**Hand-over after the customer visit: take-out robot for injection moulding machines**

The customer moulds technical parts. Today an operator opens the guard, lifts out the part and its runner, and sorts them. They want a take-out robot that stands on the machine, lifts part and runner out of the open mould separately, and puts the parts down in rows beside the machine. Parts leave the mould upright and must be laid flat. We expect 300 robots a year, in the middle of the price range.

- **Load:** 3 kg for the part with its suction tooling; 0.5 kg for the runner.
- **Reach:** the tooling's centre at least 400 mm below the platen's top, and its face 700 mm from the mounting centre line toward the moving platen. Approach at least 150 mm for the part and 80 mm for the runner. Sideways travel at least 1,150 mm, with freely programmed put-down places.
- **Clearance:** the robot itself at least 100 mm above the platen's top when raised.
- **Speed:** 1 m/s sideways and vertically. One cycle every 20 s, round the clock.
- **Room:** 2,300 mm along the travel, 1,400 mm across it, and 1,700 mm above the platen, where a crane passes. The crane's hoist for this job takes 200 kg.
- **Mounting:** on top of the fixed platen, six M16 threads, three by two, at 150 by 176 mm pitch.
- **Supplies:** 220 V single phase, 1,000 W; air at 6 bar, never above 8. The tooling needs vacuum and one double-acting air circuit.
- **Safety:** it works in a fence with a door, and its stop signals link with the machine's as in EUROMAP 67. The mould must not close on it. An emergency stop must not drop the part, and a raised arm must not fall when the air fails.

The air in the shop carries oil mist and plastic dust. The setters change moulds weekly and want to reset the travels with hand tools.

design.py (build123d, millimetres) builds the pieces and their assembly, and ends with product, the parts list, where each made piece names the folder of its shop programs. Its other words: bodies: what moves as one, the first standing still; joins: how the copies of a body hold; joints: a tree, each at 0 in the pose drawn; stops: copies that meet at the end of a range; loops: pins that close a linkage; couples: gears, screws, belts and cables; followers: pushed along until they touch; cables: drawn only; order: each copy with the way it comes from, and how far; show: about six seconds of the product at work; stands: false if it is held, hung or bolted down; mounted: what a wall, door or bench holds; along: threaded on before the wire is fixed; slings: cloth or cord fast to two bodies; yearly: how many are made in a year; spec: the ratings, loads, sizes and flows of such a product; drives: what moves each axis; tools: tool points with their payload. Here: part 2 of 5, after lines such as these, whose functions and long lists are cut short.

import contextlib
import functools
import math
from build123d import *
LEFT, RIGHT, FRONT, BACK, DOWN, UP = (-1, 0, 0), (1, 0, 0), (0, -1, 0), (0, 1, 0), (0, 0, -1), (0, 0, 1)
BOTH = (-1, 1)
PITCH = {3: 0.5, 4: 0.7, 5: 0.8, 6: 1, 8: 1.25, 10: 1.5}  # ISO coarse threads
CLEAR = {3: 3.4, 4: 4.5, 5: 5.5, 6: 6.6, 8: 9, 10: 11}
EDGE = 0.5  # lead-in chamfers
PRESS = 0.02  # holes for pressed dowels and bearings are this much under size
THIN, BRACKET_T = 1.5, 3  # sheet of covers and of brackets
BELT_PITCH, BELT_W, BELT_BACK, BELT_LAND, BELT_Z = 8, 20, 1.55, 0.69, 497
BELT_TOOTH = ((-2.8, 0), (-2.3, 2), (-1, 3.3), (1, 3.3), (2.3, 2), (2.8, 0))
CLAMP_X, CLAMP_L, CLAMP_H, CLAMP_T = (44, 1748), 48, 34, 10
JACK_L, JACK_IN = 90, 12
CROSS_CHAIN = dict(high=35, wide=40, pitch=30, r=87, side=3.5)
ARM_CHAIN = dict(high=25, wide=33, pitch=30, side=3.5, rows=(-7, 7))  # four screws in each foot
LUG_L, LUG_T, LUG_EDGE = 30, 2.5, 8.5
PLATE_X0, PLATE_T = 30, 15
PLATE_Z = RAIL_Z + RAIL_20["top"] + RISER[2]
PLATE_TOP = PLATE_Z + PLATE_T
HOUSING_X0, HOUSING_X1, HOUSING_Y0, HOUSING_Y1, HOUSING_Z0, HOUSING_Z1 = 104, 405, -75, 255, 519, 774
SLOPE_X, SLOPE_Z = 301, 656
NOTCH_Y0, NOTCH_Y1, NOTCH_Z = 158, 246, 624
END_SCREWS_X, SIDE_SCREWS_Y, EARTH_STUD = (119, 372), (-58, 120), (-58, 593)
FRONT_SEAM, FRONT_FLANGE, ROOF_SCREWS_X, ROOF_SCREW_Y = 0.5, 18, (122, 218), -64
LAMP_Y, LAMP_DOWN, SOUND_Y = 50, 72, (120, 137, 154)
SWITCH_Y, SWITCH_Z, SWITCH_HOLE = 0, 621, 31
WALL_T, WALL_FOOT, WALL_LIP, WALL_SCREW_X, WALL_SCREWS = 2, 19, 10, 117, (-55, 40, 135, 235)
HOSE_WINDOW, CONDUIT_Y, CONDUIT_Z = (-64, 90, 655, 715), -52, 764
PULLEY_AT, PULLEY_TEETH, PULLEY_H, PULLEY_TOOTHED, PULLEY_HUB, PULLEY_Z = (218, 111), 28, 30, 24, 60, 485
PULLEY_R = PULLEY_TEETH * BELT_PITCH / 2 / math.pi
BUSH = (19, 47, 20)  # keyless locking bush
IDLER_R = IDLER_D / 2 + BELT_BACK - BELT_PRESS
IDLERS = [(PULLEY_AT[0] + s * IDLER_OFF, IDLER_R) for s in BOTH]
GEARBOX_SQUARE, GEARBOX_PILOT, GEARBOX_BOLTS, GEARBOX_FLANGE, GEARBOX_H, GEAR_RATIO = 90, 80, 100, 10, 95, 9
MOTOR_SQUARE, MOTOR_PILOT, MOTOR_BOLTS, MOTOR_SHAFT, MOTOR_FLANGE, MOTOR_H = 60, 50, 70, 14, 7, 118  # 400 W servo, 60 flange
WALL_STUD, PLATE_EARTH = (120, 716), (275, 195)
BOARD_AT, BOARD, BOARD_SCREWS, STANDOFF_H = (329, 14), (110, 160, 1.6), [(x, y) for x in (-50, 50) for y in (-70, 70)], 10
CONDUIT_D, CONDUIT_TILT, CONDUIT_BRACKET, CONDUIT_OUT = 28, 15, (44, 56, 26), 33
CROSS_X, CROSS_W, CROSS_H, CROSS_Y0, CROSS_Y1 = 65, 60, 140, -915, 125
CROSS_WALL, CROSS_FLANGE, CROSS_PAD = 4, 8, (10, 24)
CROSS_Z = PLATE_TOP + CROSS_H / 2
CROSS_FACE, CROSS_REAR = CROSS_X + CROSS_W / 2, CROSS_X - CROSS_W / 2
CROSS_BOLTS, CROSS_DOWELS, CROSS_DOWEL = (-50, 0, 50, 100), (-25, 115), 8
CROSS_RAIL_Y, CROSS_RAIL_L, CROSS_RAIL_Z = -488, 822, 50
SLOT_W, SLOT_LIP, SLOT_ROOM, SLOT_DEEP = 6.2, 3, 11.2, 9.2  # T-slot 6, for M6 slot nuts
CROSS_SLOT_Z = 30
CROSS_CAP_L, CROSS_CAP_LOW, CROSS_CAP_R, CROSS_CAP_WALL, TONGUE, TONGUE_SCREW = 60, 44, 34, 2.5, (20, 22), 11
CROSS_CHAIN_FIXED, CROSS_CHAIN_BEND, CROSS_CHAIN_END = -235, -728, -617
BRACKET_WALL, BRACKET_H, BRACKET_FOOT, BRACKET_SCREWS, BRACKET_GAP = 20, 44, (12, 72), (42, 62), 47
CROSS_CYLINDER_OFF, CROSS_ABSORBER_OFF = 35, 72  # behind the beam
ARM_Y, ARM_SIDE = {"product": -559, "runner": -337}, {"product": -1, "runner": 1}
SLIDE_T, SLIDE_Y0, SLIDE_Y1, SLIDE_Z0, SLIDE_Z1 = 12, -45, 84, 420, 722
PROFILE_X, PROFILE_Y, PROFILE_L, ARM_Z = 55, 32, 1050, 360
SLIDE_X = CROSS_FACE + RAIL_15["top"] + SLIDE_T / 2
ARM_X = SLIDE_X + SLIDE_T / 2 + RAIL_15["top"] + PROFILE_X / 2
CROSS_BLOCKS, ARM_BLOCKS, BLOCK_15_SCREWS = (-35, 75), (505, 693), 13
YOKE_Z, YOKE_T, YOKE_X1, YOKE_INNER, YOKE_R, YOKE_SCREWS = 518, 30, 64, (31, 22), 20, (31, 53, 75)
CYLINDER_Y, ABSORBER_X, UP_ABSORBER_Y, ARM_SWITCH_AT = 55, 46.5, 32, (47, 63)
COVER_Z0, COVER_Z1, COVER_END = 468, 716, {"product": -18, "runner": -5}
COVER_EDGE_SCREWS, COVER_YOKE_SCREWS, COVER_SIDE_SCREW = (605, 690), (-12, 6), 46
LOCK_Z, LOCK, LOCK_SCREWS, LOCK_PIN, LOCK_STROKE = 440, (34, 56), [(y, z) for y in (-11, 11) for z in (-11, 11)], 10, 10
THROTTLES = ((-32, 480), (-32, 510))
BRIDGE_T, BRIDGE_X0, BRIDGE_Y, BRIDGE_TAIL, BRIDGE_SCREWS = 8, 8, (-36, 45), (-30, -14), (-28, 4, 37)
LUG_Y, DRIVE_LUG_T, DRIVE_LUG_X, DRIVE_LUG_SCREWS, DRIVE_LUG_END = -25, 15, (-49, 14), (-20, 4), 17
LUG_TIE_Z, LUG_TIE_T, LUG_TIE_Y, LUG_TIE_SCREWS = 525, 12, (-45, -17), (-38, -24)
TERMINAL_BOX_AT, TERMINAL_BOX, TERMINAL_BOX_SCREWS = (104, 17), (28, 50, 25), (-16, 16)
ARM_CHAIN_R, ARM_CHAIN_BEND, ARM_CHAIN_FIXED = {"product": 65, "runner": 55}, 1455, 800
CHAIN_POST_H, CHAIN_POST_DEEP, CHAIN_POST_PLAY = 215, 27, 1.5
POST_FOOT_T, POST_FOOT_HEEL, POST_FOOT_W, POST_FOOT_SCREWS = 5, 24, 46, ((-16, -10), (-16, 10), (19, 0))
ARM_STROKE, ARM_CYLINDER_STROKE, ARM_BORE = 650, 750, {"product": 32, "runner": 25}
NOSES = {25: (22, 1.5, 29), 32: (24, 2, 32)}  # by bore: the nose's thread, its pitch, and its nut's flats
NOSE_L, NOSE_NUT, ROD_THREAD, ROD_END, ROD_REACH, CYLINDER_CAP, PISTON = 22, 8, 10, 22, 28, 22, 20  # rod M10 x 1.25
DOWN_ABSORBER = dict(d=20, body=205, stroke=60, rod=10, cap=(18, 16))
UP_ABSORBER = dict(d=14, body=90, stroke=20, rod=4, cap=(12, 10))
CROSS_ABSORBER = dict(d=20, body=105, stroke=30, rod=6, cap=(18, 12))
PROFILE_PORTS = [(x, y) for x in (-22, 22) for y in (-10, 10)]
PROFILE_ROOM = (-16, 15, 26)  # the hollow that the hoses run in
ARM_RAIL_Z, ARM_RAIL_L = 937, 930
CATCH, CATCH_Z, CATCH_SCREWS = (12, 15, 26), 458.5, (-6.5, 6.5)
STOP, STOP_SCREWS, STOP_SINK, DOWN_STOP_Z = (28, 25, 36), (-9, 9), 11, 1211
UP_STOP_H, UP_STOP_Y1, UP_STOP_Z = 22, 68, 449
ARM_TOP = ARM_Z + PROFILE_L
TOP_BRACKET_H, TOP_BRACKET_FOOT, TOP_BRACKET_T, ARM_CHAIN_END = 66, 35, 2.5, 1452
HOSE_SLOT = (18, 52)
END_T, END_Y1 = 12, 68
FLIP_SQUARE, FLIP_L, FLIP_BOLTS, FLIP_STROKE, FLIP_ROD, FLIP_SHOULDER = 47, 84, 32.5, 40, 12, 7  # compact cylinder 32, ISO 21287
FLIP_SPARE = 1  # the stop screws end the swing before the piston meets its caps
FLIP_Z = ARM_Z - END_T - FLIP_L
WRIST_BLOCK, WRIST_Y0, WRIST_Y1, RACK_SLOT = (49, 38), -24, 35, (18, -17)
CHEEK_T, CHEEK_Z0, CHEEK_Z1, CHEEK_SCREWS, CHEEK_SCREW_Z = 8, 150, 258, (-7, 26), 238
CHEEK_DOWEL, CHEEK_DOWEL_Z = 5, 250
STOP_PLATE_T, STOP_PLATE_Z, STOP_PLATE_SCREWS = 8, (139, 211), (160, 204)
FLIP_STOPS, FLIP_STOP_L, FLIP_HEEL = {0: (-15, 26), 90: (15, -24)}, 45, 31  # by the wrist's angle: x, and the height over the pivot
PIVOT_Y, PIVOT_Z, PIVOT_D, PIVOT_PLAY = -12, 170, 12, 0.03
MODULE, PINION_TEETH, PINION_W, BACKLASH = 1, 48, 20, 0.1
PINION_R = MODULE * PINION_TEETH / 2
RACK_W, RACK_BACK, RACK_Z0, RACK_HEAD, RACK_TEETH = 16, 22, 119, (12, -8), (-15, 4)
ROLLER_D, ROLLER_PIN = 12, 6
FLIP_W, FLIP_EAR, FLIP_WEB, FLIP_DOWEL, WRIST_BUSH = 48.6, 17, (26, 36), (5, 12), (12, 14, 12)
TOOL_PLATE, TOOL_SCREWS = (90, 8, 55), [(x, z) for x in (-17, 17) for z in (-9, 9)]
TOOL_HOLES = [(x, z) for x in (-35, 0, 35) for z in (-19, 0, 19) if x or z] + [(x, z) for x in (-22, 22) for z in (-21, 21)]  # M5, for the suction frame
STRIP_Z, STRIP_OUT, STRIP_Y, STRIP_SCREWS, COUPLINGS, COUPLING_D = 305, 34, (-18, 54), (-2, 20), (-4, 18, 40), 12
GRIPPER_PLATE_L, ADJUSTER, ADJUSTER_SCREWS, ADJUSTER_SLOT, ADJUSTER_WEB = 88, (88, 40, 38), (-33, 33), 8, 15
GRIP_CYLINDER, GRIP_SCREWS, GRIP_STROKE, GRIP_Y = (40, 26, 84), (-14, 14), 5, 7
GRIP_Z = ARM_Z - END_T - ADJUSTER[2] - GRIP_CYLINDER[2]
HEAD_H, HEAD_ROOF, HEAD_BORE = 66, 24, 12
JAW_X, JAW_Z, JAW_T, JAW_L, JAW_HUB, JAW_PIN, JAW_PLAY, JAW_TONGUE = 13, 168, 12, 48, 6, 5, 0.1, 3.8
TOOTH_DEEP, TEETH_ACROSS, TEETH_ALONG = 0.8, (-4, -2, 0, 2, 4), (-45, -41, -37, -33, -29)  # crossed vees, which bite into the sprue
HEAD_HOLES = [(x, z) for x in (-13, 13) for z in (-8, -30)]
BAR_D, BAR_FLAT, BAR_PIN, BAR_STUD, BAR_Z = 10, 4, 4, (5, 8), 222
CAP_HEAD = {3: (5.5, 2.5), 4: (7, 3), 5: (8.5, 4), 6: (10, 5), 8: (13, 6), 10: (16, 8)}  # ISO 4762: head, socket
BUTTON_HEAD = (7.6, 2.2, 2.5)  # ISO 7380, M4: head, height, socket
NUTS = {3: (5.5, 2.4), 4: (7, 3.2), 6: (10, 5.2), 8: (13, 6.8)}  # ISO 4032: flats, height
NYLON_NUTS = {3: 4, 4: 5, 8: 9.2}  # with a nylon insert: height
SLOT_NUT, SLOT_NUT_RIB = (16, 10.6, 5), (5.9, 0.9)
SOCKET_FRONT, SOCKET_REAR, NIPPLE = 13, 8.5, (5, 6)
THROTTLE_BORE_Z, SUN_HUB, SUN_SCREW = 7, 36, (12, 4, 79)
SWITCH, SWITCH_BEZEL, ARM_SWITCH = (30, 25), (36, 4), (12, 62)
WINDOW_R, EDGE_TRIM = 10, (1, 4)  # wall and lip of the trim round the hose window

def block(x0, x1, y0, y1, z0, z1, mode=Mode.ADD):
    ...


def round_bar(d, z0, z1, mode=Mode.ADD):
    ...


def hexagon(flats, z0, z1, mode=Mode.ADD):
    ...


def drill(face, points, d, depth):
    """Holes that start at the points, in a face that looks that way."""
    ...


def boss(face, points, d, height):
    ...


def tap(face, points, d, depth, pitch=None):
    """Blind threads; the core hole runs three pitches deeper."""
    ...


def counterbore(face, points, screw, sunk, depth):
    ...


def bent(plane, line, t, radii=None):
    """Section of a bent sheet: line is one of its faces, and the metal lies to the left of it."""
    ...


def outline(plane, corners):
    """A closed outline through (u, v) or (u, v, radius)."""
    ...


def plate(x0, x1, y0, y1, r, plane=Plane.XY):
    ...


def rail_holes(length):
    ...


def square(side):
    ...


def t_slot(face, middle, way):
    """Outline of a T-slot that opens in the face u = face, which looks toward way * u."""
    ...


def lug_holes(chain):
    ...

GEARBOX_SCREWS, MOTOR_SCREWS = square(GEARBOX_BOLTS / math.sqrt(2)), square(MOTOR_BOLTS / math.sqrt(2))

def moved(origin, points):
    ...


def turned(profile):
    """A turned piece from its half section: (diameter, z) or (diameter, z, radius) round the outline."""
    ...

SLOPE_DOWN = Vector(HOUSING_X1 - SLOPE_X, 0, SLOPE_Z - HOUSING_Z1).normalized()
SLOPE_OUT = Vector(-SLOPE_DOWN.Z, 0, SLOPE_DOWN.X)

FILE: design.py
HOUSING_SCREW_Z = PLATE_Z + PLATE_T / 2


def on_slope(y):
    return Vector(SLOPE_X, y, HOUSING_Z1) + SLOPE_DOWN * LAMP_DOWN


def make_housing_shell():
    line = [(HOUSING_X1, HOUSING_Z0), (HOUSING_X1, SLOPE_Z), (SLOPE_X, HOUSING_Z1), (HOUSING_X0, HOUSING_Z1)]
    x = HOUSING_X1
    with BuildPart() as shell:
        extrude(bent(Plane.XZ.offset(-HOUSING_Y0), line, THIN), HOUSING_Y1 - HOUSING_Y0 - THIN, dir=BACK)
        block(x - 2 * THIN, x, NOTCH_Y0, NOTCH_Y1, HOUSING_Z0, NOTCH_Z, Mode.SUBTRACT)  # the traverse chain goes in here
        block(x - 2 * THIN, x, SWITCH_Y - SWITCH_HOLE / 2, SWITCH_Y + SWITCH_HOLE / 2, SWITCH_Z - SWITCH_HOLE / 2, SWITCH_Z + SWITCH_HOLE / 2, Mode.SUBTRACT)
        drill(RIGHT, [(x, y, HOUSING_SCREW_Z) for y in SIDE_SCREWS_Y] + [(x, *EARTH_STUD)], CLEAR[4], THIN)
        drill(UP, [(u, ROOF_SCREW_Y, HOUSING_Z1) for u in ROOF_SCREWS_X], CLEAR[4], THIN)
        drill(SLOPE_OUT, [on_slope(LAMP_Y)], 22.3, 2 * THIN)  # 22 mm panel device, IEC 60947-5-1
        drill(SLOPE_OUT, [on_slope(y) for y in SOUND_Y], 4, 2 * THIN)
    return shell.part


def make_housing_wall():  # stays on the carriage with the hoses and the conduit when the hood is lifted off
    x, top, y0 = HOUSING_X0, HOUSING_Z1 - THIN, HOUSING_Y0 + THIN + 0.5
    with BuildPart() as wall:
        extrude(bent(Plane.XZ.offset(-y0), [(x + WALL_LIP, top), (x, top), (x, PLATE_TOP), (x + WALL_FOOT, PLATE_TOP)], WALL_T), HOUSING_Y1 - THIN - 0.5 - y0, dir=BACK)
        extrude(plate(*HOSE_WINDOW, WINDOW_R, Plane.YZ.offset(x)), WALL_T, mode=Mode.SUBTRACT)
        drill(DOWN, [(WALL_SCREW_X, y, PLATE_TOP) for y in WALL_SCREWS], CLEAR[4], WALL_T)
        drill(LEFT, [(x, *WALL_STUD)], CLEAR[4], WALL_T)
    return wall.part


def make_housing_front():  # sits inside the shell with a seam round it; its flange is screwed to the roof on bare metal, which earths it
    inset, top = THIN + FRONT_SEAM, HOUSING_Z1 - THIN
    x1, shoulder = HOUSING_X1 - inset, top - 2 * THIN - FRONT_SEAM
    slope = lambda run: Vector(SLOPE_X, 0, HOUSING_Z1) - SLOPE_OUT * inset + SLOPE_DOWN * run
    knee, ridge = slope((x1 - slope(0).X) / SLOPE_DOWN.X), slope((shoulder - slope(0).Z) / SLOPE_DOWN.Z)
    first, last = HOUSING_X0 + WALL_LIP + 1, SLOPE_X - 2
    with BuildPart() as front:
        extrude(outline(Plane.XZ, [(HOUSING_X0, HOUSING_Z0), (x1, HOUSING_Z0), (x1, knee.Z), (ridge.X, shoulder), (HOUSING_X0, shoulder)]), THIN, dir=BACK)
        extrude(bent(Plane.YZ.offset(first), [(FRONT_FLANGE, top), (0, top), (0, shoulder)], THIN), last - first)
        drill(FRONT, [(x, 0, HOUSING_SCREW_Z) for x in END_SCREWS_X], CLEAR[4], THIN)
        drill(UP, [(x, ROOF_SCREW_Y - HOUSING_Y0, top) for x in ROOF_SCREWS_X], CLEAR[4], THIN)
    return front.part


def make_housing_back():
    corners = [(HOUSING_X0, HOUSING_Z0), (HOUSING_X1, HOUSING_Z0), (HOUSING_X1, SLOPE_Z, 2 * THIN), (SLOPE_X, HOUSING_Z1, 2 * THIN), (HOUSING_X0, HOUSING_Z1, 2 * THIN)]
    with BuildPart() as end:
        extrude(outline(Plane.XZ, corners), THIN, dir=BACK)
        drill(FRONT, [(x, 0, HOUSING_SCREW_Z) for x in END_SCREWS_X], CLEAR[4], THIN)
        with BuildSketch(Plane.XZ):  # vents behind the servo drive and the supply
            with Locations(((HOUSING_X0 + SLOPE_X) / 2, (HOUSING_Z0 + HOUSING_Z1) / 2)), GridLocations(14, 120, 12, 2):
                SlotOverall(60, 5, rotation=90)
        extrude(amount=-THIN, mode=Mode.SUBTRACT)
    return end.part


CONDUIT_ALONG = Vector(-math.cos(math.radians(CONDUIT_TILT)), 0, -math.sin(math.radians(CONDUIT_TILT)))
CONDUIT_UP = Vector(CONDUIT_ALONG.Z, 0, -CONDUIT_ALONG.X)


def make_conduit_bracket():
    width, reach, leg = CONDUIT_BRACKET
    tip = CONDUIT_ALONG * reach
    with BuildPart() as bracket:
        extrude(bent(Plane.XZ, [(0, -leg), (0, 0), (tip.X, tip.Z)], BRACKET_T), width / 2, both=True)
        drill(CONDUIT_UP, [CONDUIT_ALONG * CONDUIT_OUT], 32.5, BRACKET_T)  # M32 conduit gland
    return bracket.part


# ---------------------------------------------------------------- crosswise beam

def cross_section():
    """The extrusion's section in x and z."""
    x, z = CROSS_W / 2, CROSS_H / 2
    pad, pad_h = CROSS_PAD
    front, rear, roof, rib = x - CROSS_WALL, CROSS_WALL - x, z - CROSS_FLANGE, SLOT_DEEP + 3 - x
    half = [(front, CROSS_RAIL_Z - pad_h / 2 - 4), (x - pad, CROSS_RAIL_Z - pad_h / 2), (x - pad, roof, 2), (rear, roof, 2), (rear, CROSS_SLOT_Z + 13), (rib, CROSS_SLOT_Z + 8), (rib, CROSS_SLOT_Z - 8), (rear, CROSS_SLOT_Z - 13)]
    with BuildSketch() as section:
        Rectangle(CROSS_W, CROSS_H)
        chamfer(section.vertices(), 3)
        add(outline(Plane.XY, half + [(c[0], -c[1], *c[2:]) for c in half[::-1]]), mode=Mode.SUBTRACT)
        for s in BOTH:
            add(outline(Plane.XY, t_slot(-x, s * CROSS_SLOT_Z, -1)), mode=Mode.SUBTRACT)
    return section.sketch


def make_cross_beam():
    x, z = CROSS_W / 2, CROSS_H / 2
    with BuildPart() as beam:
        extrude(Plane.XZ.offset(-CROSS_Y0) * cross_section(), CROSS_Y1 - CROSS_Y0, dir=BACK)
        drill(RIGHT, [(x, CROSS_RAIL_Y + y, s * CROSS_RAIL_Z) for y in rail_holes(CROSS_RAIL_L) for s in BOTH], 4, CROSS_PAD[0])
        drill(UP, [(0, y, z) for y in CROSS_BOLTS], 16, CROSS_FLANGE)  # the driver goes down through these
        drill(DOWN, [(0, y, -z) for y in CROSS_BOLTS], CLEAR[8], CROSS_FLANGE)
        drill(DOWN, [(0, y, -z) for y in CROSS_DOWELS], CROSS_DOWEL + PRESS, CROSS_FLANGE)
        drill(UP, [(v, CROSS_CHAIN_FIXED + LUG_L / 2, z) for v in lug_holes(CROSS_CHAIN)], 4, CROSS_FLANGE)
        for s in BOTH:  # seats of the cap's tongues
            seat = plate(-TONGUE[0] / 2 - 0.5, TONGUE[0] / 2 + 0.5, CROSS_Y0 - 10, CROSS_Y0 + TONGUE[1] + 0.5, 6, Plane.XY.offset(s * z))
            extrude(seat, -s * (CROSS_CAP_WALL + 0.1), mode=Mode.SUBTRACT)
            drill((0, 0, s), [(0, CROSS_Y0 + TONGUE_SCREW, s * z)], 4, CROSS_FLANGE)
    return beam.part


@functools.cache
def cross_cap_body(wall):
    """The cap's outside, or with a wall the room in it; its mouth lies on y = 0."""
    x, z, lean = CROSS_W / 2 - wall, CROSS_H / 2 - wall, math.tan(math.radians(1))
    far, low = CROSS_CAP_L - wall, CROSS_CAP_LOW - wall
    with BuildPart() as body:
        extrude(outline(Plane.YZ, [(0, -z), (0, z), (-far, z - lean * far, CROSS_CAP_R - wall), (-low, lean * low - z, 10 - wall)]), x, both=True)
        extrude(outline(Plane.XY, [(x, 0), (-x, 0), (lean * far - x, -far), (x - lean * far, -far)]), z, both=True, mode=Mode.INTERSECT)
        fillet([e for e in body.edges() if e.center().Y < -1 and abs(e.center().X) > x / 2], 5 - wall)
    return body.part


def cross_cap_blank():
    z = CROSS_H / 2
    with BuildPart() as cap:
        add(cross_cap_body(0))
        add(cross_cap_body(CROSS_CAP_WALL), mode=Mode.SUBTRACT)
        for s in BOTH:
            corners = [(-TONGUE[0] / 2, 0), (TONGUE[0] / 2, 0), (TONGUE[0] / 2 - 0.4, TONGUE[1], 6), (0.4 - TONGUE[0] / 2, TONGUE[1], 6)]
            side = [(0, s * z), (TONGUE[1], s * (z - 0.2)), (TONGUE[1], s * (z - CROSS_CAP_WALL + 0.2)), (0, s * (z - CROSS_CAP_WALL))]  # with draft
            with BuildPart():
                extrude(outline(Plane.XY.offset(s * z), corners), -s * CROSS_CAP_WALL)
                extrude(outline(Plane.YZ, side), TONGUE[0], both=True, mode=Mode.INTERSECT)
    return cap.part


def make_cross_cap():
    with BuildPart() as cap:
        add(cross_cap_blank())
        for s in BOTH:
            drill((0, 0, s), [(0, TONGUE_SCREW, s * CROSS_H / 2)], CLEAR[4], CROSS_CAP_WALL)
    return cap.part


BRACKET_THREADS = ((-CROSS_CYLINDER_OFF, NOSES[25][0]), (-CROSS_ABSORBER_OFF, CROSS_ABSORBER["d"]))


def make_cross_bracket():  # holds a crosswise cylinder and an absorber; drawn from the beam's back and the face toward the slide
    thick, length = BRACKET_FOOT
    reach = CROSS_ABSORBER_OFF + 18
    with BuildPart() as bracket:
        extrude(outline(Plane.XY, [(0, 0), (0, length), (-thick, length), (-thick, BRACKET_WALL, 7), (-reach, BRACKET_WALL), (-reach, 0)]), BRACKET_H / 2, both=True)
        for x, d in BRACKET_THREADS:
            drill(FRONT, [(x, 0, 0)], d, BRACKET_WALL)
        drill(LEFT, [(-thick, y, 0) for y in BRACKET_SCREWS], CLEAR[6], thick)
    return bracket.part


# ---------------------------------------------------------------- slides

CROSS_BLOCK_SCREWS = [(y, CROSS_Z + a * CROSS_RAIL_Z + b * BLOCK_15_SCREWS) for y in CROSS_BLOCKS for a in BOTH for b in BOTH]
ARM_BLOCK_SCREWS = [(y, z + dz) for z in ARM_BLOCKS for y, dz in square(2 * BLOCK_15_SCREWS)]
YOKE_X0 = SLIDE_X + SLIDE_T / 2 - ARM_X
YOKE_THREADS = {arm: (((0, CYLINDER_Y), *NOSES[bore][:2]), ((ABSORBER_X, 0), DOWN_ABSORBER["d"], 1.5), ((ABSORBER_X, UP_ABSORBER_Y), UP_ABSORBER["d"], 1.5), (ARM_SWITCH_AT, ARM_SWITCH[0], 1))
                for arm, bore in ARM_BORE.items()}
YOKES = {"product": "Product yoke", "runner": "Yoke"}


def make_slide_plate():  # one shape for both arms, turned round for the product arm
    face = lambda points: [(SLIDE_T / 2, y, z - SLIDE_Z0) for y, z in points]
    height, tab = SLIDE_Z1 - SLIDE_Z0, LOCK[0] / 2 + 4
    low = COVER_Z0 - SLIDE_Z0
    corners = [(-tab, 0, 3), (tab, 0, 3), (tab, low, 8), (SLIDE_Y1, low), (SLIDE_Y1, height), (SLIDE_Y0, height), (SLIDE_Y0, low), (-tab, low, 8)]
    with BuildPart() as slide:
        extrude(outline(Plane.YZ, corners), SLIDE_T / 2, both=True)
        drill(RIGHT, face(CROSS_BLOCK_SCREWS + ARM_BLOCK_SCREWS + moved((0, LOCK_Z), LOCK_SCREWS)), CLEAR[4], SLIDE_T)
        drill(RIGHT, face([(y, YOKE_Z) for y in YOKE_SCREWS]), CLEAR[8], SLIDE_T)
        drill(RIGHT, face([(0, LOCK_Z)]), LOCK_PIN + 0.2, SLIDE_T)
        drill(RIGHT, face(THROTTLES), 6, SLIDE_T)
        drill(RIGHT, face([(y, LUG_TIE_Z) for y in LUG_TIE_SCREWS]), CLEAR[5], SLIDE_T)
        tap(UP, [(0, y, height) for y in BRIDGE_SCREWS], 6, 14)
        tap(BACK, [(0, SLIDE_Y1, z - SLIDE_Z0) for z in COVER_EDGE_SCREWS], 4, 9)
    return slide.part


def cylinder_yoke(arm):  # carries the arm's cylinder, absorbers and switch; turned over for the product arm
    x, y = YOKE_INNER
    corners = [(YOKE_X0, y), (x, y, 6), (x, -16), (YOKE_X1, -16), (YOKE_X1, SLIDE_Y1, YOKE_R), (YOKE_X0, SLIDE_Y1)]
    with BuildPart() as yoke:
        extrude(outline(Plane.XY, corners), YOKE_T / 2, both=True)
        for at, d, _ in YOKE_THREADS[arm]:
            drill(UP, [(*at, YOKE_T / 2)], d, YOKE_T)
        tap(LEFT, [(YOKE_X0, v, 0) for v in YOKE_SCREWS], 8, 20)
        tap(BACK, [(u, SLIDE_Y1, 0) for u in COVER_YOKE_SCREWS], 4, 9)
        tap(RIGHT, [(YOKE_X1, COVER_SIDE_SCREW, 0)], 4, 9)
    return yoke.part


def make_yoke():
    return cylinder_yoke("runner")


def make_product_yoke():  # tapped for the larger nose of the 32 bore
    return cylinder_yoke("product")


def slide_cover(arm):
    s = ARM_SIDE[arm]
    line = [(SLIDE_X - SLIDE_T / 2 - ARM_X, SLIDE_Y1), (YOKE_X1, SLIDE_Y1), (YOKE_X1, COVER_END[arm])]
    with BuildPart() as cover:
        extrude(bent(Plane.XY, [(x, s * y) for x, y in line[::s]], THIN, [YOKE_R]), COVER_Z1 - COVER_Z0)
        drill((0, -s, 0), [(x, s * SLIDE_Y1, z - COVER_Z0) for x, z in COVER_SCREWS], CLEAR[4], THIN)
        drill(LEFT, [(YOKE_X1, s * COVER_SIDE_SCREW, YOKE_Z - COVER_Z0)], CLEAR[4], THIN)
    return cover.part


COVER_SCREWS = [(SLIDE_X - ARM_X, z) for z in COVER_EDGE_SCREWS] + [(x, YOKE_Z) for x in COVER_YOKE_SCREWS]


def make_product_cover():
    return slide_cover("product")


def make_runner_cover():
    return slide_cover("runner")


CHAIN_POST_X = {arm: ARM_X - 2 * r - ARM_CHAIN["high"] / 2 for arm, r in ARM_CHAIN_R.items()}  # the face that the chain lies on
CHAIN_POST_HALF = ARM_CHAIN["wide"] / 2 + CHAIN_POST_PLAY


def make_bridge():  # reaches over the crosswise beam and its chain; turned over for the product arm
    x1, (y0, y1), (tail_x, tail_y) = SLIDE_X + SLIDE_T / 2, BRIDGE_Y, BRIDGE_TAIL
    top = lambda points: [(x, y, BRIDGE_T / 2) for x, y in points]
    with BuildPart() as bridge:
        extrude(outline(Plane.XY, [(tail_x, y0, 3), (x1, y0, 3), (x1, y1, 3), (BRIDGE_X0 + 22, y1), (BRIDGE_X0, y1 - 22), (BRIDGE_X0, tail_y, 6), (tail_x, tail_y, 3)]), BRIDGE_T / 2, both=True)
        drill(UP, top([(SLIDE_X, y) for y in BRIDGE_SCREWS]), CLEAR[6], BRIDGE_T)
        drill(UP, top([(x, LUG_Y) for x in DRIVE_LUG_SCREWS]), CLEAR[6], BRIDGE_T)
        drill(UP, top([(TERMINAL_BOX_AT[0], TERMINAL_BOX_AT[1] + y) for y in TERMINAL_BOX_SCREWS]), CLEAR[4], BRIDGE_T)
        drill(UP, top([(x + u, v) for x in CHAIN_POST_X.values() for u, v in POST_FOOT_SCREWS]), 4, BRIDGE_T)
    return bridge.part


CROSS_LEVEL = {"product": CROSS_Z - CROSS_SLOT_Z, "runner": CROSS_Z + CROSS_SLOT_Z}


def drive_lug(arm):  # hangs from the bridge and takes the crosswise cylinder's rod
    (x0, x1), rod = DRIVE_LUG_X, CROSS_LEVEL[arm] - SLIDE_Z1
    tied = LUG_TIE_Z + LUG_TIE_T / 2 - SLIDE_Z1
    end = [(BRIDGE_TAIL[0], tied), (x1, tied)] if arm == "product" else [(x1, rod - DRIVE_LUG_END, 4)]
    corners = [(x0, rod - DRIVE_LUG_END, 4), *end, (x1, 0), (BRIDGE_TAIL[0], 0), (x0, rod + DRIVE_LUG_END)]
    with BuildPart() as lug:
        extrude(outline(Plane.XZ, corners), DRIVE_LUG_T / 2, both=True)
        drill(BACK, [(CROSS_REAR - CROSS_CYLINDER_OFF, DRIVE_LUG_T / 2, rod)], ROD_THREAD, DRIVE_LUG_T)
        tap(UP, [(x, 0, 0) for x in DRIVE_LUG_SCREWS], 6, 16)
        if arm == "product":
            tap(DOWN, [(x, 0, tied) for x in DRIVE_LUG_SCREWS], 6, 16)
    return lug.part


def make_product_lug():
    return drive_lug("product")


def make_runner_lug():
    return drive_lug("runner")


def make_lug_tie():  # passes under the beam: with the bridge it holds the product lug at both ends, and nothing is twisted
    x1, (y0, y1) = SLIDE_X - SLIDE_T / 2, LUG_TIE_Y
    with BuildPart() as tie:
        extrude(plate(BRIDGE_TAIL[0], x1, y0, y1, 1), LUG_TIE_T / 2, both=True)
        drill(UP, [(x, LUG_Y, LUG_TIE_T / 2) for x in DRIVE_LUG_SCREWS], CLEAR[6], LUG_TIE_T)
        tap(RIGHT, [(x1, y, 0) for y in LUG_TIE_SCREWS], 5, 15)
    return tie.part


BRIDGE_TOP = SLIDE_Z1 + BRIDGE_T


def make_post_foot():
    with BuildPart() as foot:
        extrude(plate(-POST_FOOT_HEEL, CHAIN_POST_DEEP, -POST_FOOT_W / 2, POST_FOOT_W / 2, 2), POST_FOOT_T)
        drill(UP, [(x, y, POST_FOOT_T) for x, y in POST_FOOT_SCREWS], CLEAR[4], POST_FOOT_T)
    return foot.part


def make_chain_post():
    y, deep = CHAIN_POST_HALF, CHAIN_POST_DEEP
    with BuildPart() as post:
        extrude(bent(Plane.XY.offset(POST_FOOT_T), [(deep, -y), (0, -y), (0, y), (deep, y)], THIN), CHAIN_POST_H - POST_FOOT_T)
        extrude(outline(Plane.XZ, [(deep - 12, CHAIN_POST_H), (deep, CHAIN_POST_H - 40), (deep, CHAIN_POST_H)]), 2 * y, both=True, mode=Mode.SUBTRACT)  # leads the chain in
        drill(RIGHT, [(0, v, ARM_CHAIN_FIXED - LUG_L / 2 - BRIDGE_TOP + u) for u in ARM_CHAIN["rows"] for v in lug_holes(ARM_CHAIN)], CLEAR[4], THIN)
    return post.part


CROSS_CHAIN_Z = PLATE_TOP + CROSS_H + CROSS_CHAIN["high"] / 2
SHELF_Y, SHELF_Z = ARM_Y["product"] - CHAIN_POST_HALF - THIN, CROSS_CHAIN_Z + 2 * CROSS_CHAIN["r"] - CROSS_CHAIN["high"] / 2


def make_chain_shelf():  # the crosswise chain ends on it
    reach = SHELF_Y - CROSS_CHAIN_END
    with BuildPart() as shelf:
        extrude(bent(Plane.YZ, [(0, -40), (0, 0), (-reach, 0)], BRACKET_T), CROSS_CHAIN["wide"] / 2, both=True)
        drill(UP, [(x, LUG_L / 2 - reach, 0) for x in lug_holes(CROSS_CHAIN)], CLEAR[4], BRACKET_T)
    return shelf.part


# ---------------------------------------------------------------- arms

def arm_section():
    """The arms' extrusion: a thick back for the rail, a T-slot in front, a hollow for the hoses and four screw ports."""
    x0, x1, width = PROFILE_ROOM
    with BuildSketch() as section:
        RectangleRounded(PROFILE_X, PROFILE_Y, 2)
        add(plate(x0, x1, -width / 2, width / 2, 3), mode=Mode.SUBTRACT)
        add(outline(Plane.XY, t_slot(PROFILE_X / 2, 0, 1)), mode=Mode.SUBTRACT)
        with Locations(*PROFILE_PORTS):
            Circle((5 - PITCH[5]) / 2, mode=Mode.SUBTRACT)
    return section.sketch


def arm_profile(slot_side):
    width, height = HOSE_SLOT
    with BuildPart() as profile:
        extrude(arm_section(), PROFILE_L)
        back = [ARM_RAIL_Z + z for z in rail_holes(ARM_RAIL_L)] + [CATCH_Z + z for z in CATCH_SCREWS]
        drill(LEFT, [(-PROFILE_X / 2, 0, z - ARM_Z) for z in back], 4, PROFILE_X / 2 + PROFILE_ROOM[0])
        drill(DOWN, [(x, y, 0) for x, y in PROFILE_PORTS], 5, 16)
        drill(UP, [(x, y, PROFILE_L) for x, y in PROFILE_PORTS if x > 0], 5, 16)
        with BuildSketch(Plane.XZ):  # the hoses come out here
            SlotOverall(2 * height, width, rotation=90)
        extrude(amount=PROFILE_Y, dir=(0, slot_side, 0), mode=Mode.SUBTRACT)
    return profile.part


def make_product_profile():
    return arm_profile(1)


def make_runner_profile():
    return arm_profile(-1)


def make_down_stop():
    deep, width, height = STOP
    with BuildPart() as stop:
        extrude(plate(-width / 2, width / 2, -height / 2, height / 2, 2, Plane.YZ), deep)
        counterbore(RIGHT, [(deep, 0, z) for z in STOP_SCREWS], 6, STOP_SINK, deep)
    return stop.part


def make_up_stop():  # meets the up absorber and damps the arm's switch; turned over for the product arm
    deep, width, height = STOP
    half = [(-width / 2, height / 2, 2), (width / 2, height / 2, 2), (width / 2 + 8, UP_STOP_H / 2, 8), (UP_STOP_Y1, UP_STOP_H / 2, 2)]
    with BuildPart() as stop:
        extrude(outline(Plane.YZ, half + [(y, -z, r) for y, z, r in half[::-1]]), deep)
        block(-1.8, 0, -2.95, 2.95, -height / 2, height / 2)  # tongue in the T-slot
        counterbore(RIGHT, [(deep, 0, z) for z in STOP_SCREWS], 6, STOP_SINK, deep + 2)
    return stop.part


def make_lock_catch():  # the lock's pin goes under it
    deep, width, height = CATCH
    with BuildPart() as catch:
        block(-deep, 0, -width / 2, width / 2, -height / 2, height / 2)
        counterbore(LEFT, [(-deep, 0, z) for z in CATCH_SCREWS], 4, 4.5, deep)
    return catch.part

def make_top_bracket():  # the arm's chain ends on it, and its foot ends the down stop's travel
    x = ARM_CHAIN["high"] / 2
    with BuildPart() as bracket:
        extrude(bent(Plane.XZ, [(x, TOP_BRACKET_H), (x, 0), (TOP_BRACKET_FOOT, 0)], TOP_BRACKET_T), PROFILE_Y / 2, both=True)
        drill(DOWN, [(u, v, 0) for u, v in PROFILE_PORTS if u > 0], CLEAR[5], TOP_BRACKET_T)
        drill(LEFT, [(x, v, ARM_CHAIN_END - LUG_L / 2 - ARM_TOP + u) for u in ARM_CHAIN["rows"] for v in lug_holes(ARM_CHAIN)], CLEAR[4], TOP_BRACKET_T)
    return bracket.part


def arm_end(corners, rod_y):
    """The plate under an arm's profile; the floating joint of the cylinder's rod is screwed into it."""
    with BuildPart() as end:
        extrude(outline(Plane.XY, corners), -END_T)
        counterbore(DOWN, [(x, y, -END_T) for x, y in PROFILE_PORTS], 5, 5.5, END_T)
        drill(UP, [(0, rod_y, 0)], ROD_THREAD, END_T)
    return end.part


def make_wrist_plate():
    x = PROFILE_X / 2 + 2
    with BuildPart() as end:
        add(arm_end([(-13, -END_Y1, 6), (13, -END_Y1, 6), (x, WRIST_Y0), (x, 28, 3), (-x, 28, 3), (-x, WRIST_Y0)], -CYLINDER_Y))
        drill(UP, [(u, v, 0) for u, v in square(FLIP_BOLTS)], 5, END_T)
        tap(RIGHT, [(x, y, -END_T / 2) for y in STRIP_SCREWS], 4, 6.5)
    return end.part


def make_gripper_plate():
    x, y = GRIPPER_PLATE_L / 2, ADJUSTER[1] / 2
    with BuildPart() as end:
        add(arm_end([(-x, -y, 3), (x, -y, 3), (x, y), (13, END_Y1, 6), (-13, END_Y1, 6), (-x, y)], CYLINDER_Y))
        drill(UP, [(u, 0, 0) for u in ADJUSTER_SCREWS], 6, END_T)
    return end.part


# ---------------------------------------------------------------- wrist

def make_wrist_block():
    x, height = WRIST_BLOCK[0] / 2, WRIST_BLOCK[1]
    with BuildPart() as frame:
        block(-x, x, WRIST_Y0, WRIST_Y1, -height, 0)
        extrude(plate(-RACK_SLOT[0] / 2, RACK_SLOT[0] / 2, RACK_SLOT[1], WRIST_Y1 + 10, 8.5), -height, mode=Mode.SUBTRACT)
        counterbore(DOWN, [(u, v, -height) for u, v in square(FLIP_BOLTS)], 5, 11.5, height)
        for s in BOTH:
            drill((s, 0, 0), [(s * x, y, CHEEK_SCREW_Z - FLIP_Z) for y in CHEEK_SCREWS], 5, x - RACK_SLOT[0] / 2)
        drill(RIGHT, [(x, y, CHEEK_DOWEL_Z - FLIP_Z) for y in CHEEK_SCREWS], CHEEK_DOWEL - PRESS, 2 * x)  # reamed in line, for both cheeks
    return frame.part


ROLLER_Y = RACK_BACK + ROLLER_D / 2 + 0.05


def make_wrist_cheek():  # drawn about the pivot
    y0, y1, z0, z1 = WRIST_Y0 - PIVOT_Y, WRIST_Y1 - PIVOT_Y, CHEEK_Z0 - PIVOT_Z, CHEEK_Z1 - PIVOT_Z
    face = lambda points: [(CHEEK_T / 2, y - PIVOT_Y, z - PIVOT_Z) for y, z in points]
    with BuildPart() as cheek:
        extrude(outline(Plane.YZ, [(y0, z0, 12), (y1, z0, 4), (y1, z1, 2), (y0, z1, 2)]), CHEEK_T / 2, both=True)
        drill(RIGHT, face([(y, CHEEK_SCREW_Z) for y in CHEEK_SCREWS]), CLEAR[5], CHEEK_T)
        drill(RIGHT, face([(y, CHEEK_DOWEL_Z) for y in CHEEK_SCREWS]), CHEEK_DOWEL + PRESS, CHEEK_T)
        tap(BACK, [(0, y1, z - PIVOT_Z) for z in STOP_PLATE_SCREWS], 4, 10)
        drill(RIGHT, face([(PIVOT_Y, PIVOT_Z)]), PIVOT_D, CHEEK_T)
        drill(RIGHT, face([(ROLLER_Y, PIVOT_Z)]), ROLLER_PIN - PRESS, CHEEK_T)
    return cheek.part


RACK_TOP, RACK_PITCH_Y = FLIP_Z - FLIP_SHOULDER - FLIP_STROKE + FLIP_SPARE, PIVOT_Y + PINION_R


def rack_blank():  # z = 0 is level with the pivot
    head, nose = RACK_HEAD
    top, low, face = RACK_TOP - PIVOT_Z, RACK_Z0 - PIVOT_Z, RACK_PITCH_Y - MODULE
    with BuildPart() as blank:
        extrude(outline(Plane.YZ, [(face, low), (RACK_BACK, low), (RACK_BACK, top), (nose, top), (nose, top - head), (face, top - head, 3.2)]), RACK_W / 2, both=True)
        drill(UP, [(0, 0, top)], CLEAR[8], head)
    return blank.part


def make_rack():
    half = lambda depth: (math.pi * MODULE + BACKLASH) / 4 - depth * math.tan(math.radians(20))
    with BuildPart() as rack:
        add(rack_blank())
        with BuildSketch(Plane.YZ):
            with Locations(*[(RACK_PITCH_Y, k * math.pi * MODULE) for k in range(*RACK_TEETH)]):
                Polygon((-MODULE, -half(-MODULE)), (1.25 * MODULE, -half(1.25 * MODULE)), (1.25 * MODULE, half(1.25 * MODULE)), (-MODULE, half(-MODULE)), align=None)
        extrude(amount=RACK_W, both=True, mode=Mode.SUBTRACT)
    return rack.part


def make_pinion():
    base, root, tip = PINION_R * math.cos(math.radians(20)), PINION_R - 1.25 * MODULE, PINION_R + MODULE
    involute = lambda r: math.tan(a := math.acos(min(base / r, 1))) - a
    half = lambda r: (math.pi * MODULE - BACKLASH) / 4 / PINION_R + involute(PINION_R) - involute(r)
    polar = lambda r, a: (r * math.cos(a), r * math.sin(a))
    step = 2 * math.pi / PINION_TEETH
    with BuildLine() as tooth:
        for s in BOTH:
            ThreePointArc(*[polar(r, s * half(r)) for r in (root, PINION_R, tip)])
        Line(polar(tip, -half(tip)), polar(tip, half(tip)))
        Line(polar(root, half(root)), polar(root, step - half(root)))
    with BuildPart() as pinion:
        with BuildSketch(Plane.XY.offset(-PINION_W / 2)):
            make_face([edge.rotate(Axis.Z, 360 * k / PINION_TEETH) for k in range(PINION_TEETH) for edge in tooth.edges()])
            Circle(PIVOT_D / 2 + 0.1, mode=Mode.SUBTRACT)
            with PolarLocations(FLIP_DOWEL[1], 2, start_angle=90):
                Circle((FLIP_DOWEL[0] + 2 * PRESS) / 2, mode=Mode.SUBTRACT)  # the dowels are tight in the flip block only
        extrude(amount=PINION_W)
    return pinion.part


def make_flip_block():  # drawn about the pivot
    inner, outer = FLIP_WEB
    with BuildPart() as flip:
        with BuildSketch(Plane.YZ):
            Circle(FLIP_EAR)
            Rectangle(outer, 2 * FLIP_EAR, align=(Align.MAX, Align.CENTER))
            add(outline(Plane.XY, [(-outer, 0), (FLIP_EAR, 0), (FLIP_EAR, FLIP_HEEL), (5, FLIP_HEEL), (-FLIP_EAR, FLIP_EAR, 12), (-outer, FLIP_EAR)]))  # the heel that meets the upper stop screw
        extrude(amount=FLIP_W / 2, both=True)
        block(-PINION_W / 2 - 0.05, PINION_W / 2 + 0.05, -inner, FLIP_EAR, -FLIP_EAR, FLIP_HEEL, Mode.SUBTRACT)
        drill(RIGHT, [(FLIP_W / 2, 0, 0)], WRIST_BUSH[1], FLIP_W)
        drill(RIGHT, [(FLIP_W / 2, 0, s * FLIP_DOWEL[1]) for s in BOTH], FLIP_DOWEL[0] - PRESS, FLIP_W)
        tap(FRONT, [(x, -outer, z) for x, z in TOOL_SCREWS], 5, 12)
    return flip.part


PIVOT_SPAN = WRIST_BLOCK[0] / 2 + CHEEK_T
STOP_PLATE_HOLES = [(s * (PIVOT_SPAN - CHEEK_T / 2), z - PIVOT_Z) for s in BOTH for z in STOP_PLATE_SCREWS]


def make_stop_plate():  # ties the cheeks at the back, and carries the two screws that square the tool plate
    z0, z1 = [z - PIVOT_Z for z in STOP_PLATE_Z]
    with BuildPart() as stop:
        extrude(plate(-PIVOT_SPAN, PIVOT_SPAN, z0, z1, 2, Plane.XZ), -STOP_PLATE_T)
        drill(BACK, [(x, STOP_PLATE_T, z) for x, z in STOP_PLATE_HOLES], CLEAR[4], STOP_PLATE_T)
        drill(BACK, [(x, STOP_PLATE_T, z) for x, z in FLIP_STOPS.values()], 6, STOP_PLATE_T)
    return stop.part


def make_pivot_pin():  # grooves: DIN 471, 12 x 1
    d, z = PIVOT_D - PIVOT_PLAY, PIVOT_SPAN + 0.05
    half = [(d, z), (PIVOT_D - 0.5, z), (PIVOT_D - 0.5, z + 1.1), (d, z + 1.1), (d, z + 2.5), (d - 2 * EDGE, z + 3), (0, z + 3)]
    return turned(half + [(a, -b) for a, b in half[::-1]])


def make_rack_roller():  # backs the rack against the pinion
    z = FLIP_W / 2
    half = [(ROLLER_D, z - EDGE), (ROLLER_D - 2 * EDGE, z), (ROLLER_PIN + 0.05, z)]
    return turned(half + [(a, -b) for a, b in half[::-1]])


def make_tool_plate():
    width, thick, height = TOOL_PLATE
    with BuildPart() as tool:
        extrude(plate(-width / 2, width / 2, -height / 2, height / 2, 7, Plane.XZ), thick)
        counterbore(FRONT, [(x, -thick, z) for x, z in TOOL_SCREWS], 5, 5, thick)
        drill(FRONT, [(x, -thick, z) for x, z in TOOL_HOLES], 5, thick)
        drill(FRONT, [(0, -thick, 0)], 10, thick)  # centres the tool
    return tool.part


STRIP_X, COUPLING_X = PROFILE_X / 2 + 2, 19


def make_coupling_strip():
    y0, y1 = STRIP_Y
    with BuildPart() as strip:
        extrude(bent(Plane.XZ.offset(-y0), [(0, ARM_Z - STRIP_Z), (0, 0), (STRIP_OUT, 0)], THIN), y1 - y0, dir=BACK)
        extrude(outline(Plane.YZ, [(y1, 12), (y1, ARM_Z - STRIP_Z), (STRIP_SCREWS[1] + 8, ARM_Z - STRIP_Z), (STRIP_SCREWS[1] + 8, 24)]), THIN, mode=Mode.SUBTRACT)
        drill(LEFT, [(0, y, ARM_Z - END_T / 2 - STRIP_Z) for y in STRIP_SCREWS], CLEAR[4], THIN)
        drill(DOWN, [(COUPLING_X, y, 0) for y in COUPLINGS], COUPLING_D + 0.3, THIN)
    return strip.part


# ---------------------------------------------------------------- runner gripper

def make_adjusting_block():  # its slots shift the gripper sideways to the sprue
    length, width, height = ADJUSTER
    with BuildPart() as adjuster:
        extrude(plate(-length / 2, length / 2, -width / 2, width / 2, 3), -height)
        with BuildSketch():
            with Locations(*[(x, 0) for x in ADJUSTER_SCREWS]):
                SlotCenterToCenter(ADJUSTER_SLOT, CLEAR[6])
        extrude(amount=-height, mode=Mode.SUBTRACT)
        for x in ADJUSTER_SCREWS:  # pockets for the screws' heads, open to the ends
            extrude(plate(x - 11 - 20 * (x < 0), x + 11 + 20 * (x > 0), -9, 9, 8, Plane.XY.offset(-ADJUSTER_WEB)), -height, mode=Mode.SUBTRACT)
        counterbore(UP, [(x, GRIP_Y, 0) for x in GRIP_SCREWS], 4, 6, height)
    return adjuster.part


BAR_PIN_Z = JAW_Z + GRIP_STROKE / 2


def make_gripper_head():
    x, y = GRIP_CYLINDER[0] / 2, GRIP_CYLINDER[1] / 2
    with BuildPart() as head:
        extrude(outline(Plane.XZ, [(-x, 0), (-x, -HEAD_H, 6), (x, -HEAD_H, 6), (x, 0)]), y, both=True)
        block(-x, x, -JAW_T / 2 - 0.1, JAW_T / 2 + 0.1, -HEAD_H, -HEAD_ROOF, Mode.SUBTRACT)
        drill(UP, [(0, 0, 0)], HEAD_BORE, HEAD_ROOF)
        drill(UP, [(u, 0, 0) for u in GRIP_SCREWS], CLEAR[4], HEAD_ROOF)
        drill(FRONT, [(s * JAW_X, -y, JAW_Z - GRIP_Z) for s in BOTH], JAW_PIN - PRESS, 2 * y)
        drill(FRONT, [(0, -y, BAR_PIN_Z - GRIP_Z)], BAR_PIN + 1, 2 * y)  # the bar's pin is pressed in through this
        tap(FRONT, [(u, -y, v) for u, v in HEAD_HOLES], 3, 4)
    return head.part


def make_drive_bar():  # screwed into the gripper's piston rod
    pin, (stud, long) = BAR_PIN_Z - BAR_Z, BAR_STUD
    tip = pin - 5
    with BuildPart() as bar:
        add(turned([(0, tip), (BAR_D - 2 * EDGE, tip), (BAR_D, tip + EDGE), (BAR_D, 0), (stud - 1.2, 0), (stud - 1.2, 1.6), (stud, 1.6), (stud, long - EDGE), (stud - 2 * EDGE, long), (0, long)]))
        for s in BOTH:
            block(-BAR_D, BAR_D, s * BAR_FLAT / 2, s * BAR_D, tip, pin + 14, Mode.SUBTRACT)
        drill(FRONT, [(0, -BAR_D, pin)], BAR_PIN - PRESS, 2 * BAR_D)
    return bar.part


JAW_FACE = 0.1 - JAW_X


def jaw_blank():  # drawn shut, about its pivot; the second jaw is the same, turned round
    face, lever = JAW_FACE, Vector(-JAW_X, GRIP_STROKE / 2)
    angle = math.degrees(math.atan2(lever.Y, lever.X))
    with BuildPart() as jaw:
        with BuildSketch(Plane.XZ):
            Circle(JAW_HUB)
            add(outline(Plane.XY, [(JAW_HUB, 0), (-JAW_HUB, 0), (-JAW_HUB, -12, 6), (face, -26), (face, -JAW_L), (JAW_HUB + 2, -JAW_L, 3), (JAW_HUB, -12, 20)]))
        extrude(amount=JAW_T / 2, both=True)
        with BuildSketch(Plane.XZ.offset(JAW_T / 2)):
            with Locations(lever / 2):
                SlotCenterToCenter(lever.length, 9, rotation=angle)
            with Locations(lever):
                SlotCenterToCenter(1, BAR_PIN + 0.1, rotation=angle, mode=Mode.SUBTRACT)
        extrude(amount=-JAW_TONGUE)
        drill(FRONT, [(0, -JAW_T / 2, 0)], JAW_PIN + JAW_PLAY, JAW_T)
    return jaw.part


def make_jaw():
    with BuildPart() as jaw:
        add(jaw_blank())
        for plane, places, run in ((Plane.XZ.offset(-JAW_T / 2), TEETH_ALONG, JAW_T), (Plane.XY.offset(-JAW_L), TEETH_ACROSS, JAW_L / 2)):
            with BuildSketch(plane):
                with Locations(*[(JAW_FACE, v) for v in places]):
                    Polygon((0, -TOOTH_DEEP), (TOOTH_DEEP, 0), (0, TOOTH_DEEP), align=None)
            extrude(amount=run, mode=Mode.SUBTRACT)
    return jaw.part


def make_io_board():
    length, width, thick = BOARD
    with BuildPart() as board:
        block(-length / 2, length / 2, -width / 2, width / 2, 0, thick)
        drill(UP, [(x, y, thick) for x, y in BOARD_SCREWS], 3.2, thick)
    return board.part


# ---------------------------------------------------------------- standard parts

def make_cap_screw(d, length):
    head, socket = CAP_HEAD[d]
    with BuildPart() as screw:
        add(turned([(0, -length), (0.8 * d, -length), (d, 0.1 * d - length), (d, 0), (head, 0), (head, 0.9 * d), (head - 0.2 * d, d), (0, d)]))
        hexagon(socket, 0.45 * d, d, Mode.SUBTRACT)
    return screw.part


def make_button_screw(d, length):
    head, height, socket = BUTTON_HEAD
    with BuildPart() as screw:
        with BuildSketch(Plane.XZ):
            with BuildLine():
                Polyline((0.4 * d, height), (0, height), (0, -length), (0.4 * d, -length), (d / 2, 0.1 * d - length), (d / 2, 0), (head / 2, 0), (head / 2, 0.3))
                RadiusArc((head / 2, 0.3), (0.4 * d, height), -d)
            make_face()
        revolve(axis=Axis.Z)
        hexagon(socket, 0.4 * height, height, Mode.SUBTRACT)
    return screw.part


def make_nut(d, flats, height):
    with BuildPart() as nut:
        hexagon(flats, 0, height)
        add(turned([(d, 0), (flats, 0), (1.2 * flats, 0.06 * flats), (1.2 * flats, height - 0.06 * flats), (flats, height), (d, height)]), mode=Mode.INTERSECT)
    return nut.part


def make_nylon_nut(d):
    with BuildPart() as nut:
        add(make_nut(d, *NUTS[d]))
        add(make_ring(d, 0.92 * NUTS[d][0], NYLON_NUTS[d]))
    return nut.part


def make_dowel(d, length):
    return turned([(0, 0), (0.8 * d, 0), (d, 0.1 * d), (d, length - 0.1 * d), (0.8 * d, length), (0, length)])


def make_ring(bore, outside, height):
    return turned([(bore, 0), (outside, 0), (outside, height), (bore, height)])


def make_jack_rod():
    return turned([(0, -JACK_L), (7, -JACK_L), (8, 0.5 - JACK_L), (8, -0.5), (7, 0), (0, 0)])


def make_circlip():  # DIN 471, 12 x 1
    with BuildPart() as clip:
        with BuildSketch():
            with Locations((0, 0.35)):
                Circle(7.5)
            with Locations((-2.4, -7), (2.4, -7)):
                Circle(1.9)
                Circle(0.85, mode=Mode.SUBTRACT)
            Circle(11.5 / 2, mode=Mode.SUBTRACT)
            Rectangle(1, 10, align=(Align.CENTER, Align.MAX), mode=Mode.SUBTRACT)
        extrude(amount=1)
    return clip.part


def make_slot_nut(holes):
    (length, width, thick), (neck, rib) = SLOT_NUT, SLOT_NUT_RIB
    half = [(neck / 2, rib), (neck / 2, 0), (width / 2, 0), (width / 2, 1.8 - thick), (width / 2 - 1.8, -thick)]
    with BuildPart() as nut:
        extrude(outline(Plane.YZ.offset(holes[0] - length / 2), half + [(-u, v) for u, v in half[::-1]]), length + holes[-1] - holes[0])
        drill(UP, [(x, 0, rib) for x in holes], 6, rib + thick)
    return nut.part


def make_standoff():
    with BuildPart() as standoff:
        hexagon(5.5, 0, STANDOFF_H)
        round_bar(3, -6, 0)
        drill(UP, [(0, 0, STANDOFF_H)], 3, 6)
    return standoff.part


def make_hex_bolt(d, length):
    flats, height = NUTS[d][0], 2 * d / 3
    with BuildPart() as bolt:
        add(make_nut(d, flats, height))
        add(turned([(0, -length), (0.8 * d, -length), (d, 0.1 * d - length), (d, height), (0, height)]))
    return bolt.part


def make_set_screw(d, length):
    with BuildPart() as screw:
        add(turned([(0, -length), (0.8 * d, -length), (d, 0.1 * d - length), (d, 0), (0, 0)]))
        hexagon(d / 2, -0.6 * d, 0, Mode.SUBTRACT)
    return screw.part


def rail_section(size, play):
    w, n, h = size["w"] / 2 + play, size["waist"] / 2 + play, size["h"]
    half = [(w, 0), (w, 0.45 * h), (n, 0.58 * h), (n, 0.68 * h), (w, 0.8 * h), (w, 0.95 * h + play), (w - 0.05 * h, h + play)]
    return outline(Plane.YZ, half + [(-u, v) for u, v in half[::-1]])


def make_rail(size, length):
    with BuildPart() as rail:
        extrude(rail_section(size, 0), length / 2, both=True)
        holes = [(x, 0, size["h"]) for x in rail_holes(length)]
        drill(UP, holes, size["hole"], size["h"])
        drill(UP, holes, size["head"], size["sink"])
    return rail.part


def make_rail_block(size, lengths, holes):
    (length, steel), y = lengths, size["wide"] / 2
    with BuildPart() as carriage:
        block(-steel / 2, steel / 2, -y, y, size["gap"], size["top"])
        block(-length / 2, length / 2, 0.6 - y, y - 0.6, size["gap"], size["top"] - 1.2)
        boss(LEFT, [(-length / 2, 0, (size["h"] + size["top"]) / 2)], *NIPPLE)  # grease nipple
        extrude(rail_section(size, 0.05), length, both=True, mode=Mode.SUBTRACT)
        drill(UP, [(u, v, size["top"]) for u, v in holes], size["screw"], size["screw"] + 1)
    return carriage.part


# ---------------------------------------------------------------- bought: traverse drive

BELT_X0, BELT_X1 = CLAMP_X[0] - CLAMP_L / 2, CLAMP_X[1] + CLAMP_L / 2


def belt_tooth(at, along):
    right = Vector(along.Y, -along.X)
    return outline(Plane.XY, [tuple(at + along * u + right * (BELT_LAND + v - 0.1 * (v == 0)))[:2] for u, v in BELT_TOOTH])


def make_belt_run():  # the belt is one length, 276 longer than this; its straight run and the loop that travels with the carriage are drawn apart
    teeth = [point for x in range(int(BELT_X0) + BELT_PITCH // 2, int(BELT_X1), BELT_PITCH) for point in [(x + u, -BELT_LAND - v) for u, v in BELT_TOOTH]]
    with BuildPart() as belt:
        extrude(outline(Plane.XY.offset(-BELT_W / 2), [(BELT_X0, BELT_BACK), (BELT_X0, -BELT_LAND), *teeth, (BELT_X1, -BELT_LAND), (BELT_X1, BELT_BACK)]), BELT_W)
    return belt.part


def band(edges, left, right):
    """The strip between two lines that run beside a path of straights and arcs."""
    beside = lambda edge, t, off: edge @ t + Vector(-(edge % t).Y, (edge % t).X) * off
    with BuildSketch() as strip:
        with BuildLine():
            for edge in edges:
                for off in (left, -right):
                    if edge.geom_type == GeomType.LINE:
                        Line(beside(edge, 0, off), beside(edge, 1, off))
                    else:
                        ThreePointArc(*[beside(edge, t, off) for t in (0, 0.5, 1)])
            for edge, t in ((edges[0], 0), (edges[-1], 1)):
                Line(beside(edge, t, left), beside(edge, t, -right))
        make_face()
    return strip.sketch


def make_belt_loop():
    pulley, (first, second) = Vector(PULLEY_AT), [Vector(p) for p in IDLERS]
    apart = pulley - first
    wrap = math.atan2(apart.Y, apart.X) + math.asin((IDLER_R + PULLEY_R) / apart.length)  # on each idler; a free span of 32 mm follows
    out, home = Vector(math.sin(wrap), -math.cos(wrap)), Vector(-math.sin(wrap), -math.cos(wrap))
    leaves, on, off, meets = first + out * IDLER_R, pulley - out * PULLEY_R, pulley - home * PULLEY_R, second + home * IDLER_R
    with BuildLine() as run:
        arcs = [RadiusArc((first.X, 0), leaves, -IDLER_R), Line(leaves, on), ThreePointArc(on, pulley + Vector(0, PULLEY_R), off), Line(off, meets), RadiusArc(meets, (second.X, 0), -IDLER_R)]
    path = Wire([a.edge() for a in arcs])
    count = int((path.length / 2 - 3 * BELT_PITCH) // BELT_PITCH)
    with BuildPart() as belt:
        with BuildSketch():
            add(band([a.edge() for a in arcs], BELT_BACK, BELT_LAND))
            add([belt_tooth(path @ (t := 0.5 + k * BELT_PITCH / path.length), path % t) for k in range(-count, count + 1)])
            add(outline(Plane.XY, [(0, -BELT_PITCH), (BELT_X1, -BELT_PITCH), (BELT_X1, BELT_BACK), (0, BELT_BACK)]), mode=Mode.SUBTRACT)
        extrude(amount=BELT_W / 2, both=True)
    return belt.part


def make_locking_bush():
    bore, outside, height = BUSH
    with BuildPart() as bush:
        add(make_ring(bore - 0.04, outside + 0.04, height))  # as drawn tight
        with PolarLocations((bore + outside) / 4, 8):
            Cylinder(CAP_HEAD[6][0] / 2, 6, align=(Align.CENTER, Align.CENTER, Align.MAX))
    return bush.part


def make_gearbox():
    half, adapter = GEARBOX_SQUARE / 2, MOTOR_SQUARE / 2 + 1
    with BuildPart() as case:
        extrude(plate(-half, half, -half, half, 4), GEARBOX_FLANGE)
        round_bar(GEARBOX_PILOT - 0.04, -3, GEARBOX_H - 30)
        extrude(plate(-adapter, adapter, -adapter, adapter, 4, Plane.XY.offset(GEARBOX_H - 30)), 30)
        add(turned([(0, -3), (BUSH[0] + 0.1, -3), (BUSH[0] + 0.1, 25), (60.1, 25), (60.1, 50.1), (16.1, 50.1), (16.1, 60), (SUN_HUB + 2, 60), (SUN_HUB + 2, GEARBOX_H - 4), (MOTOR_PILOT, GEARBOX_H - 4), (MOTOR_PILOT, GEARBOX_H), (0, GEARBOX_H)]), mode=Mode.SUBTRACT)
        drill(UP, [(x, y, GEARBOX_FLANGE) for x, y in GEARBOX_SCREWS], CLEAR[6], GEARBOX_FLANGE)
        drill(UP, [(x, y, GEARBOX_H) for x, y in MOTOR_SCREWS], 5, 12)
        drill(BACK, [(SUN_SCREW[0], adapter, SUN_SCREW[2])], 8, adapter)  # the key reaches the hub's screw here
    return case.part


def make_gearbox_output():  # shaft and planet carrier
    end = PULLEY_Z - PLATE_TOP
    return turned([(0, end), (BUSH[0] - 2 * EDGE, end), (BUSH[0], end + EDGE), (BUSH[0], 25.05), (60, 25.05), (60, 50.05), (12.1, 50.05), (12.1, 35), (0, 35)])


def make_gearbox_input():  # sun shaft with its clamping hub
    (x, y, z), top = SUN_SCREW, GEARBOX_H - 6
    with BuildPart() as sun:
        add(turned([(0, 35.05), (12, 35.05), (12, 50.1), (16, 50.1), (16, 60.05), (SUN_HUB, 60.05), (SUN_HUB, top), (MOTOR_SHAFT, top), (MOTOR_SHAFT, GEARBOX_H - 31), (0, GEARBOX_H - 31)]))
        block(0, SUN_HUB, -0.5, 0.5, GEARBOX_H - 31, top, Mode.SUBTRACT)
        counterbore(BACK, [(x, SUN_HUB / 2, z)], 4, SUN_HUB / 2 - y, SUN_HUB / 2)
        drill(BACK, [(x, 0, z)], 4, SUN_HUB / 2)
    return sun.part


MOTOR_PLUGS_Z = (MOTOR_H - 42, MOTOR_H - 14)  # power and encoder


def make_servo():
    half = MOTOR_SQUARE / 2
    with BuildPart() as motor:
        extrude(plate(-half, half, -half, half, 4), MOTOR_H - 28)
        extrude(plate(1 - half, half - 1, 1 - half, half - 1, 12), MOTOR_H)  # the encoder's cap
        round_bar(MOTOR_PILOT - 0.04, -3, 0)
        drill(UP, [(x * 1.08, y * 1.08, MOTOR_H) for x, y in MOTOR_SCREWS], 16, MOTOR_H - MOTOR_FLANGE)
        drill(UP, [(x, y, MOTOR_FLANGE) for x, y in MOTOR_SCREWS], CLEAR[5], MOTOR_FLANGE)
        boss(BACK, [(0, half - 1, z) for z in MOTOR_PLUGS_Z], 14, 12)
        add(turned([(0, -3), (MOTOR_SHAFT + 0.1, -3), (MOTOR_SHAFT + 0.1, 18), (31, 18), (31, 72), (8.1, 72), (8.1, MOTOR_H - 10), (0, MOTOR_H - 10)]), mode=Mode.SUBTRACT)
    return motor.part


def make_servo_rotor():
    return turned([(0, -30), (MOTOR_SHAFT, -30), (MOTOR_SHAFT, 18.05), (30, 18.05), (30, 71.95), (8, 71.95), (8, MOTOR_H - 11), (0, MOTOR_H - 11)])
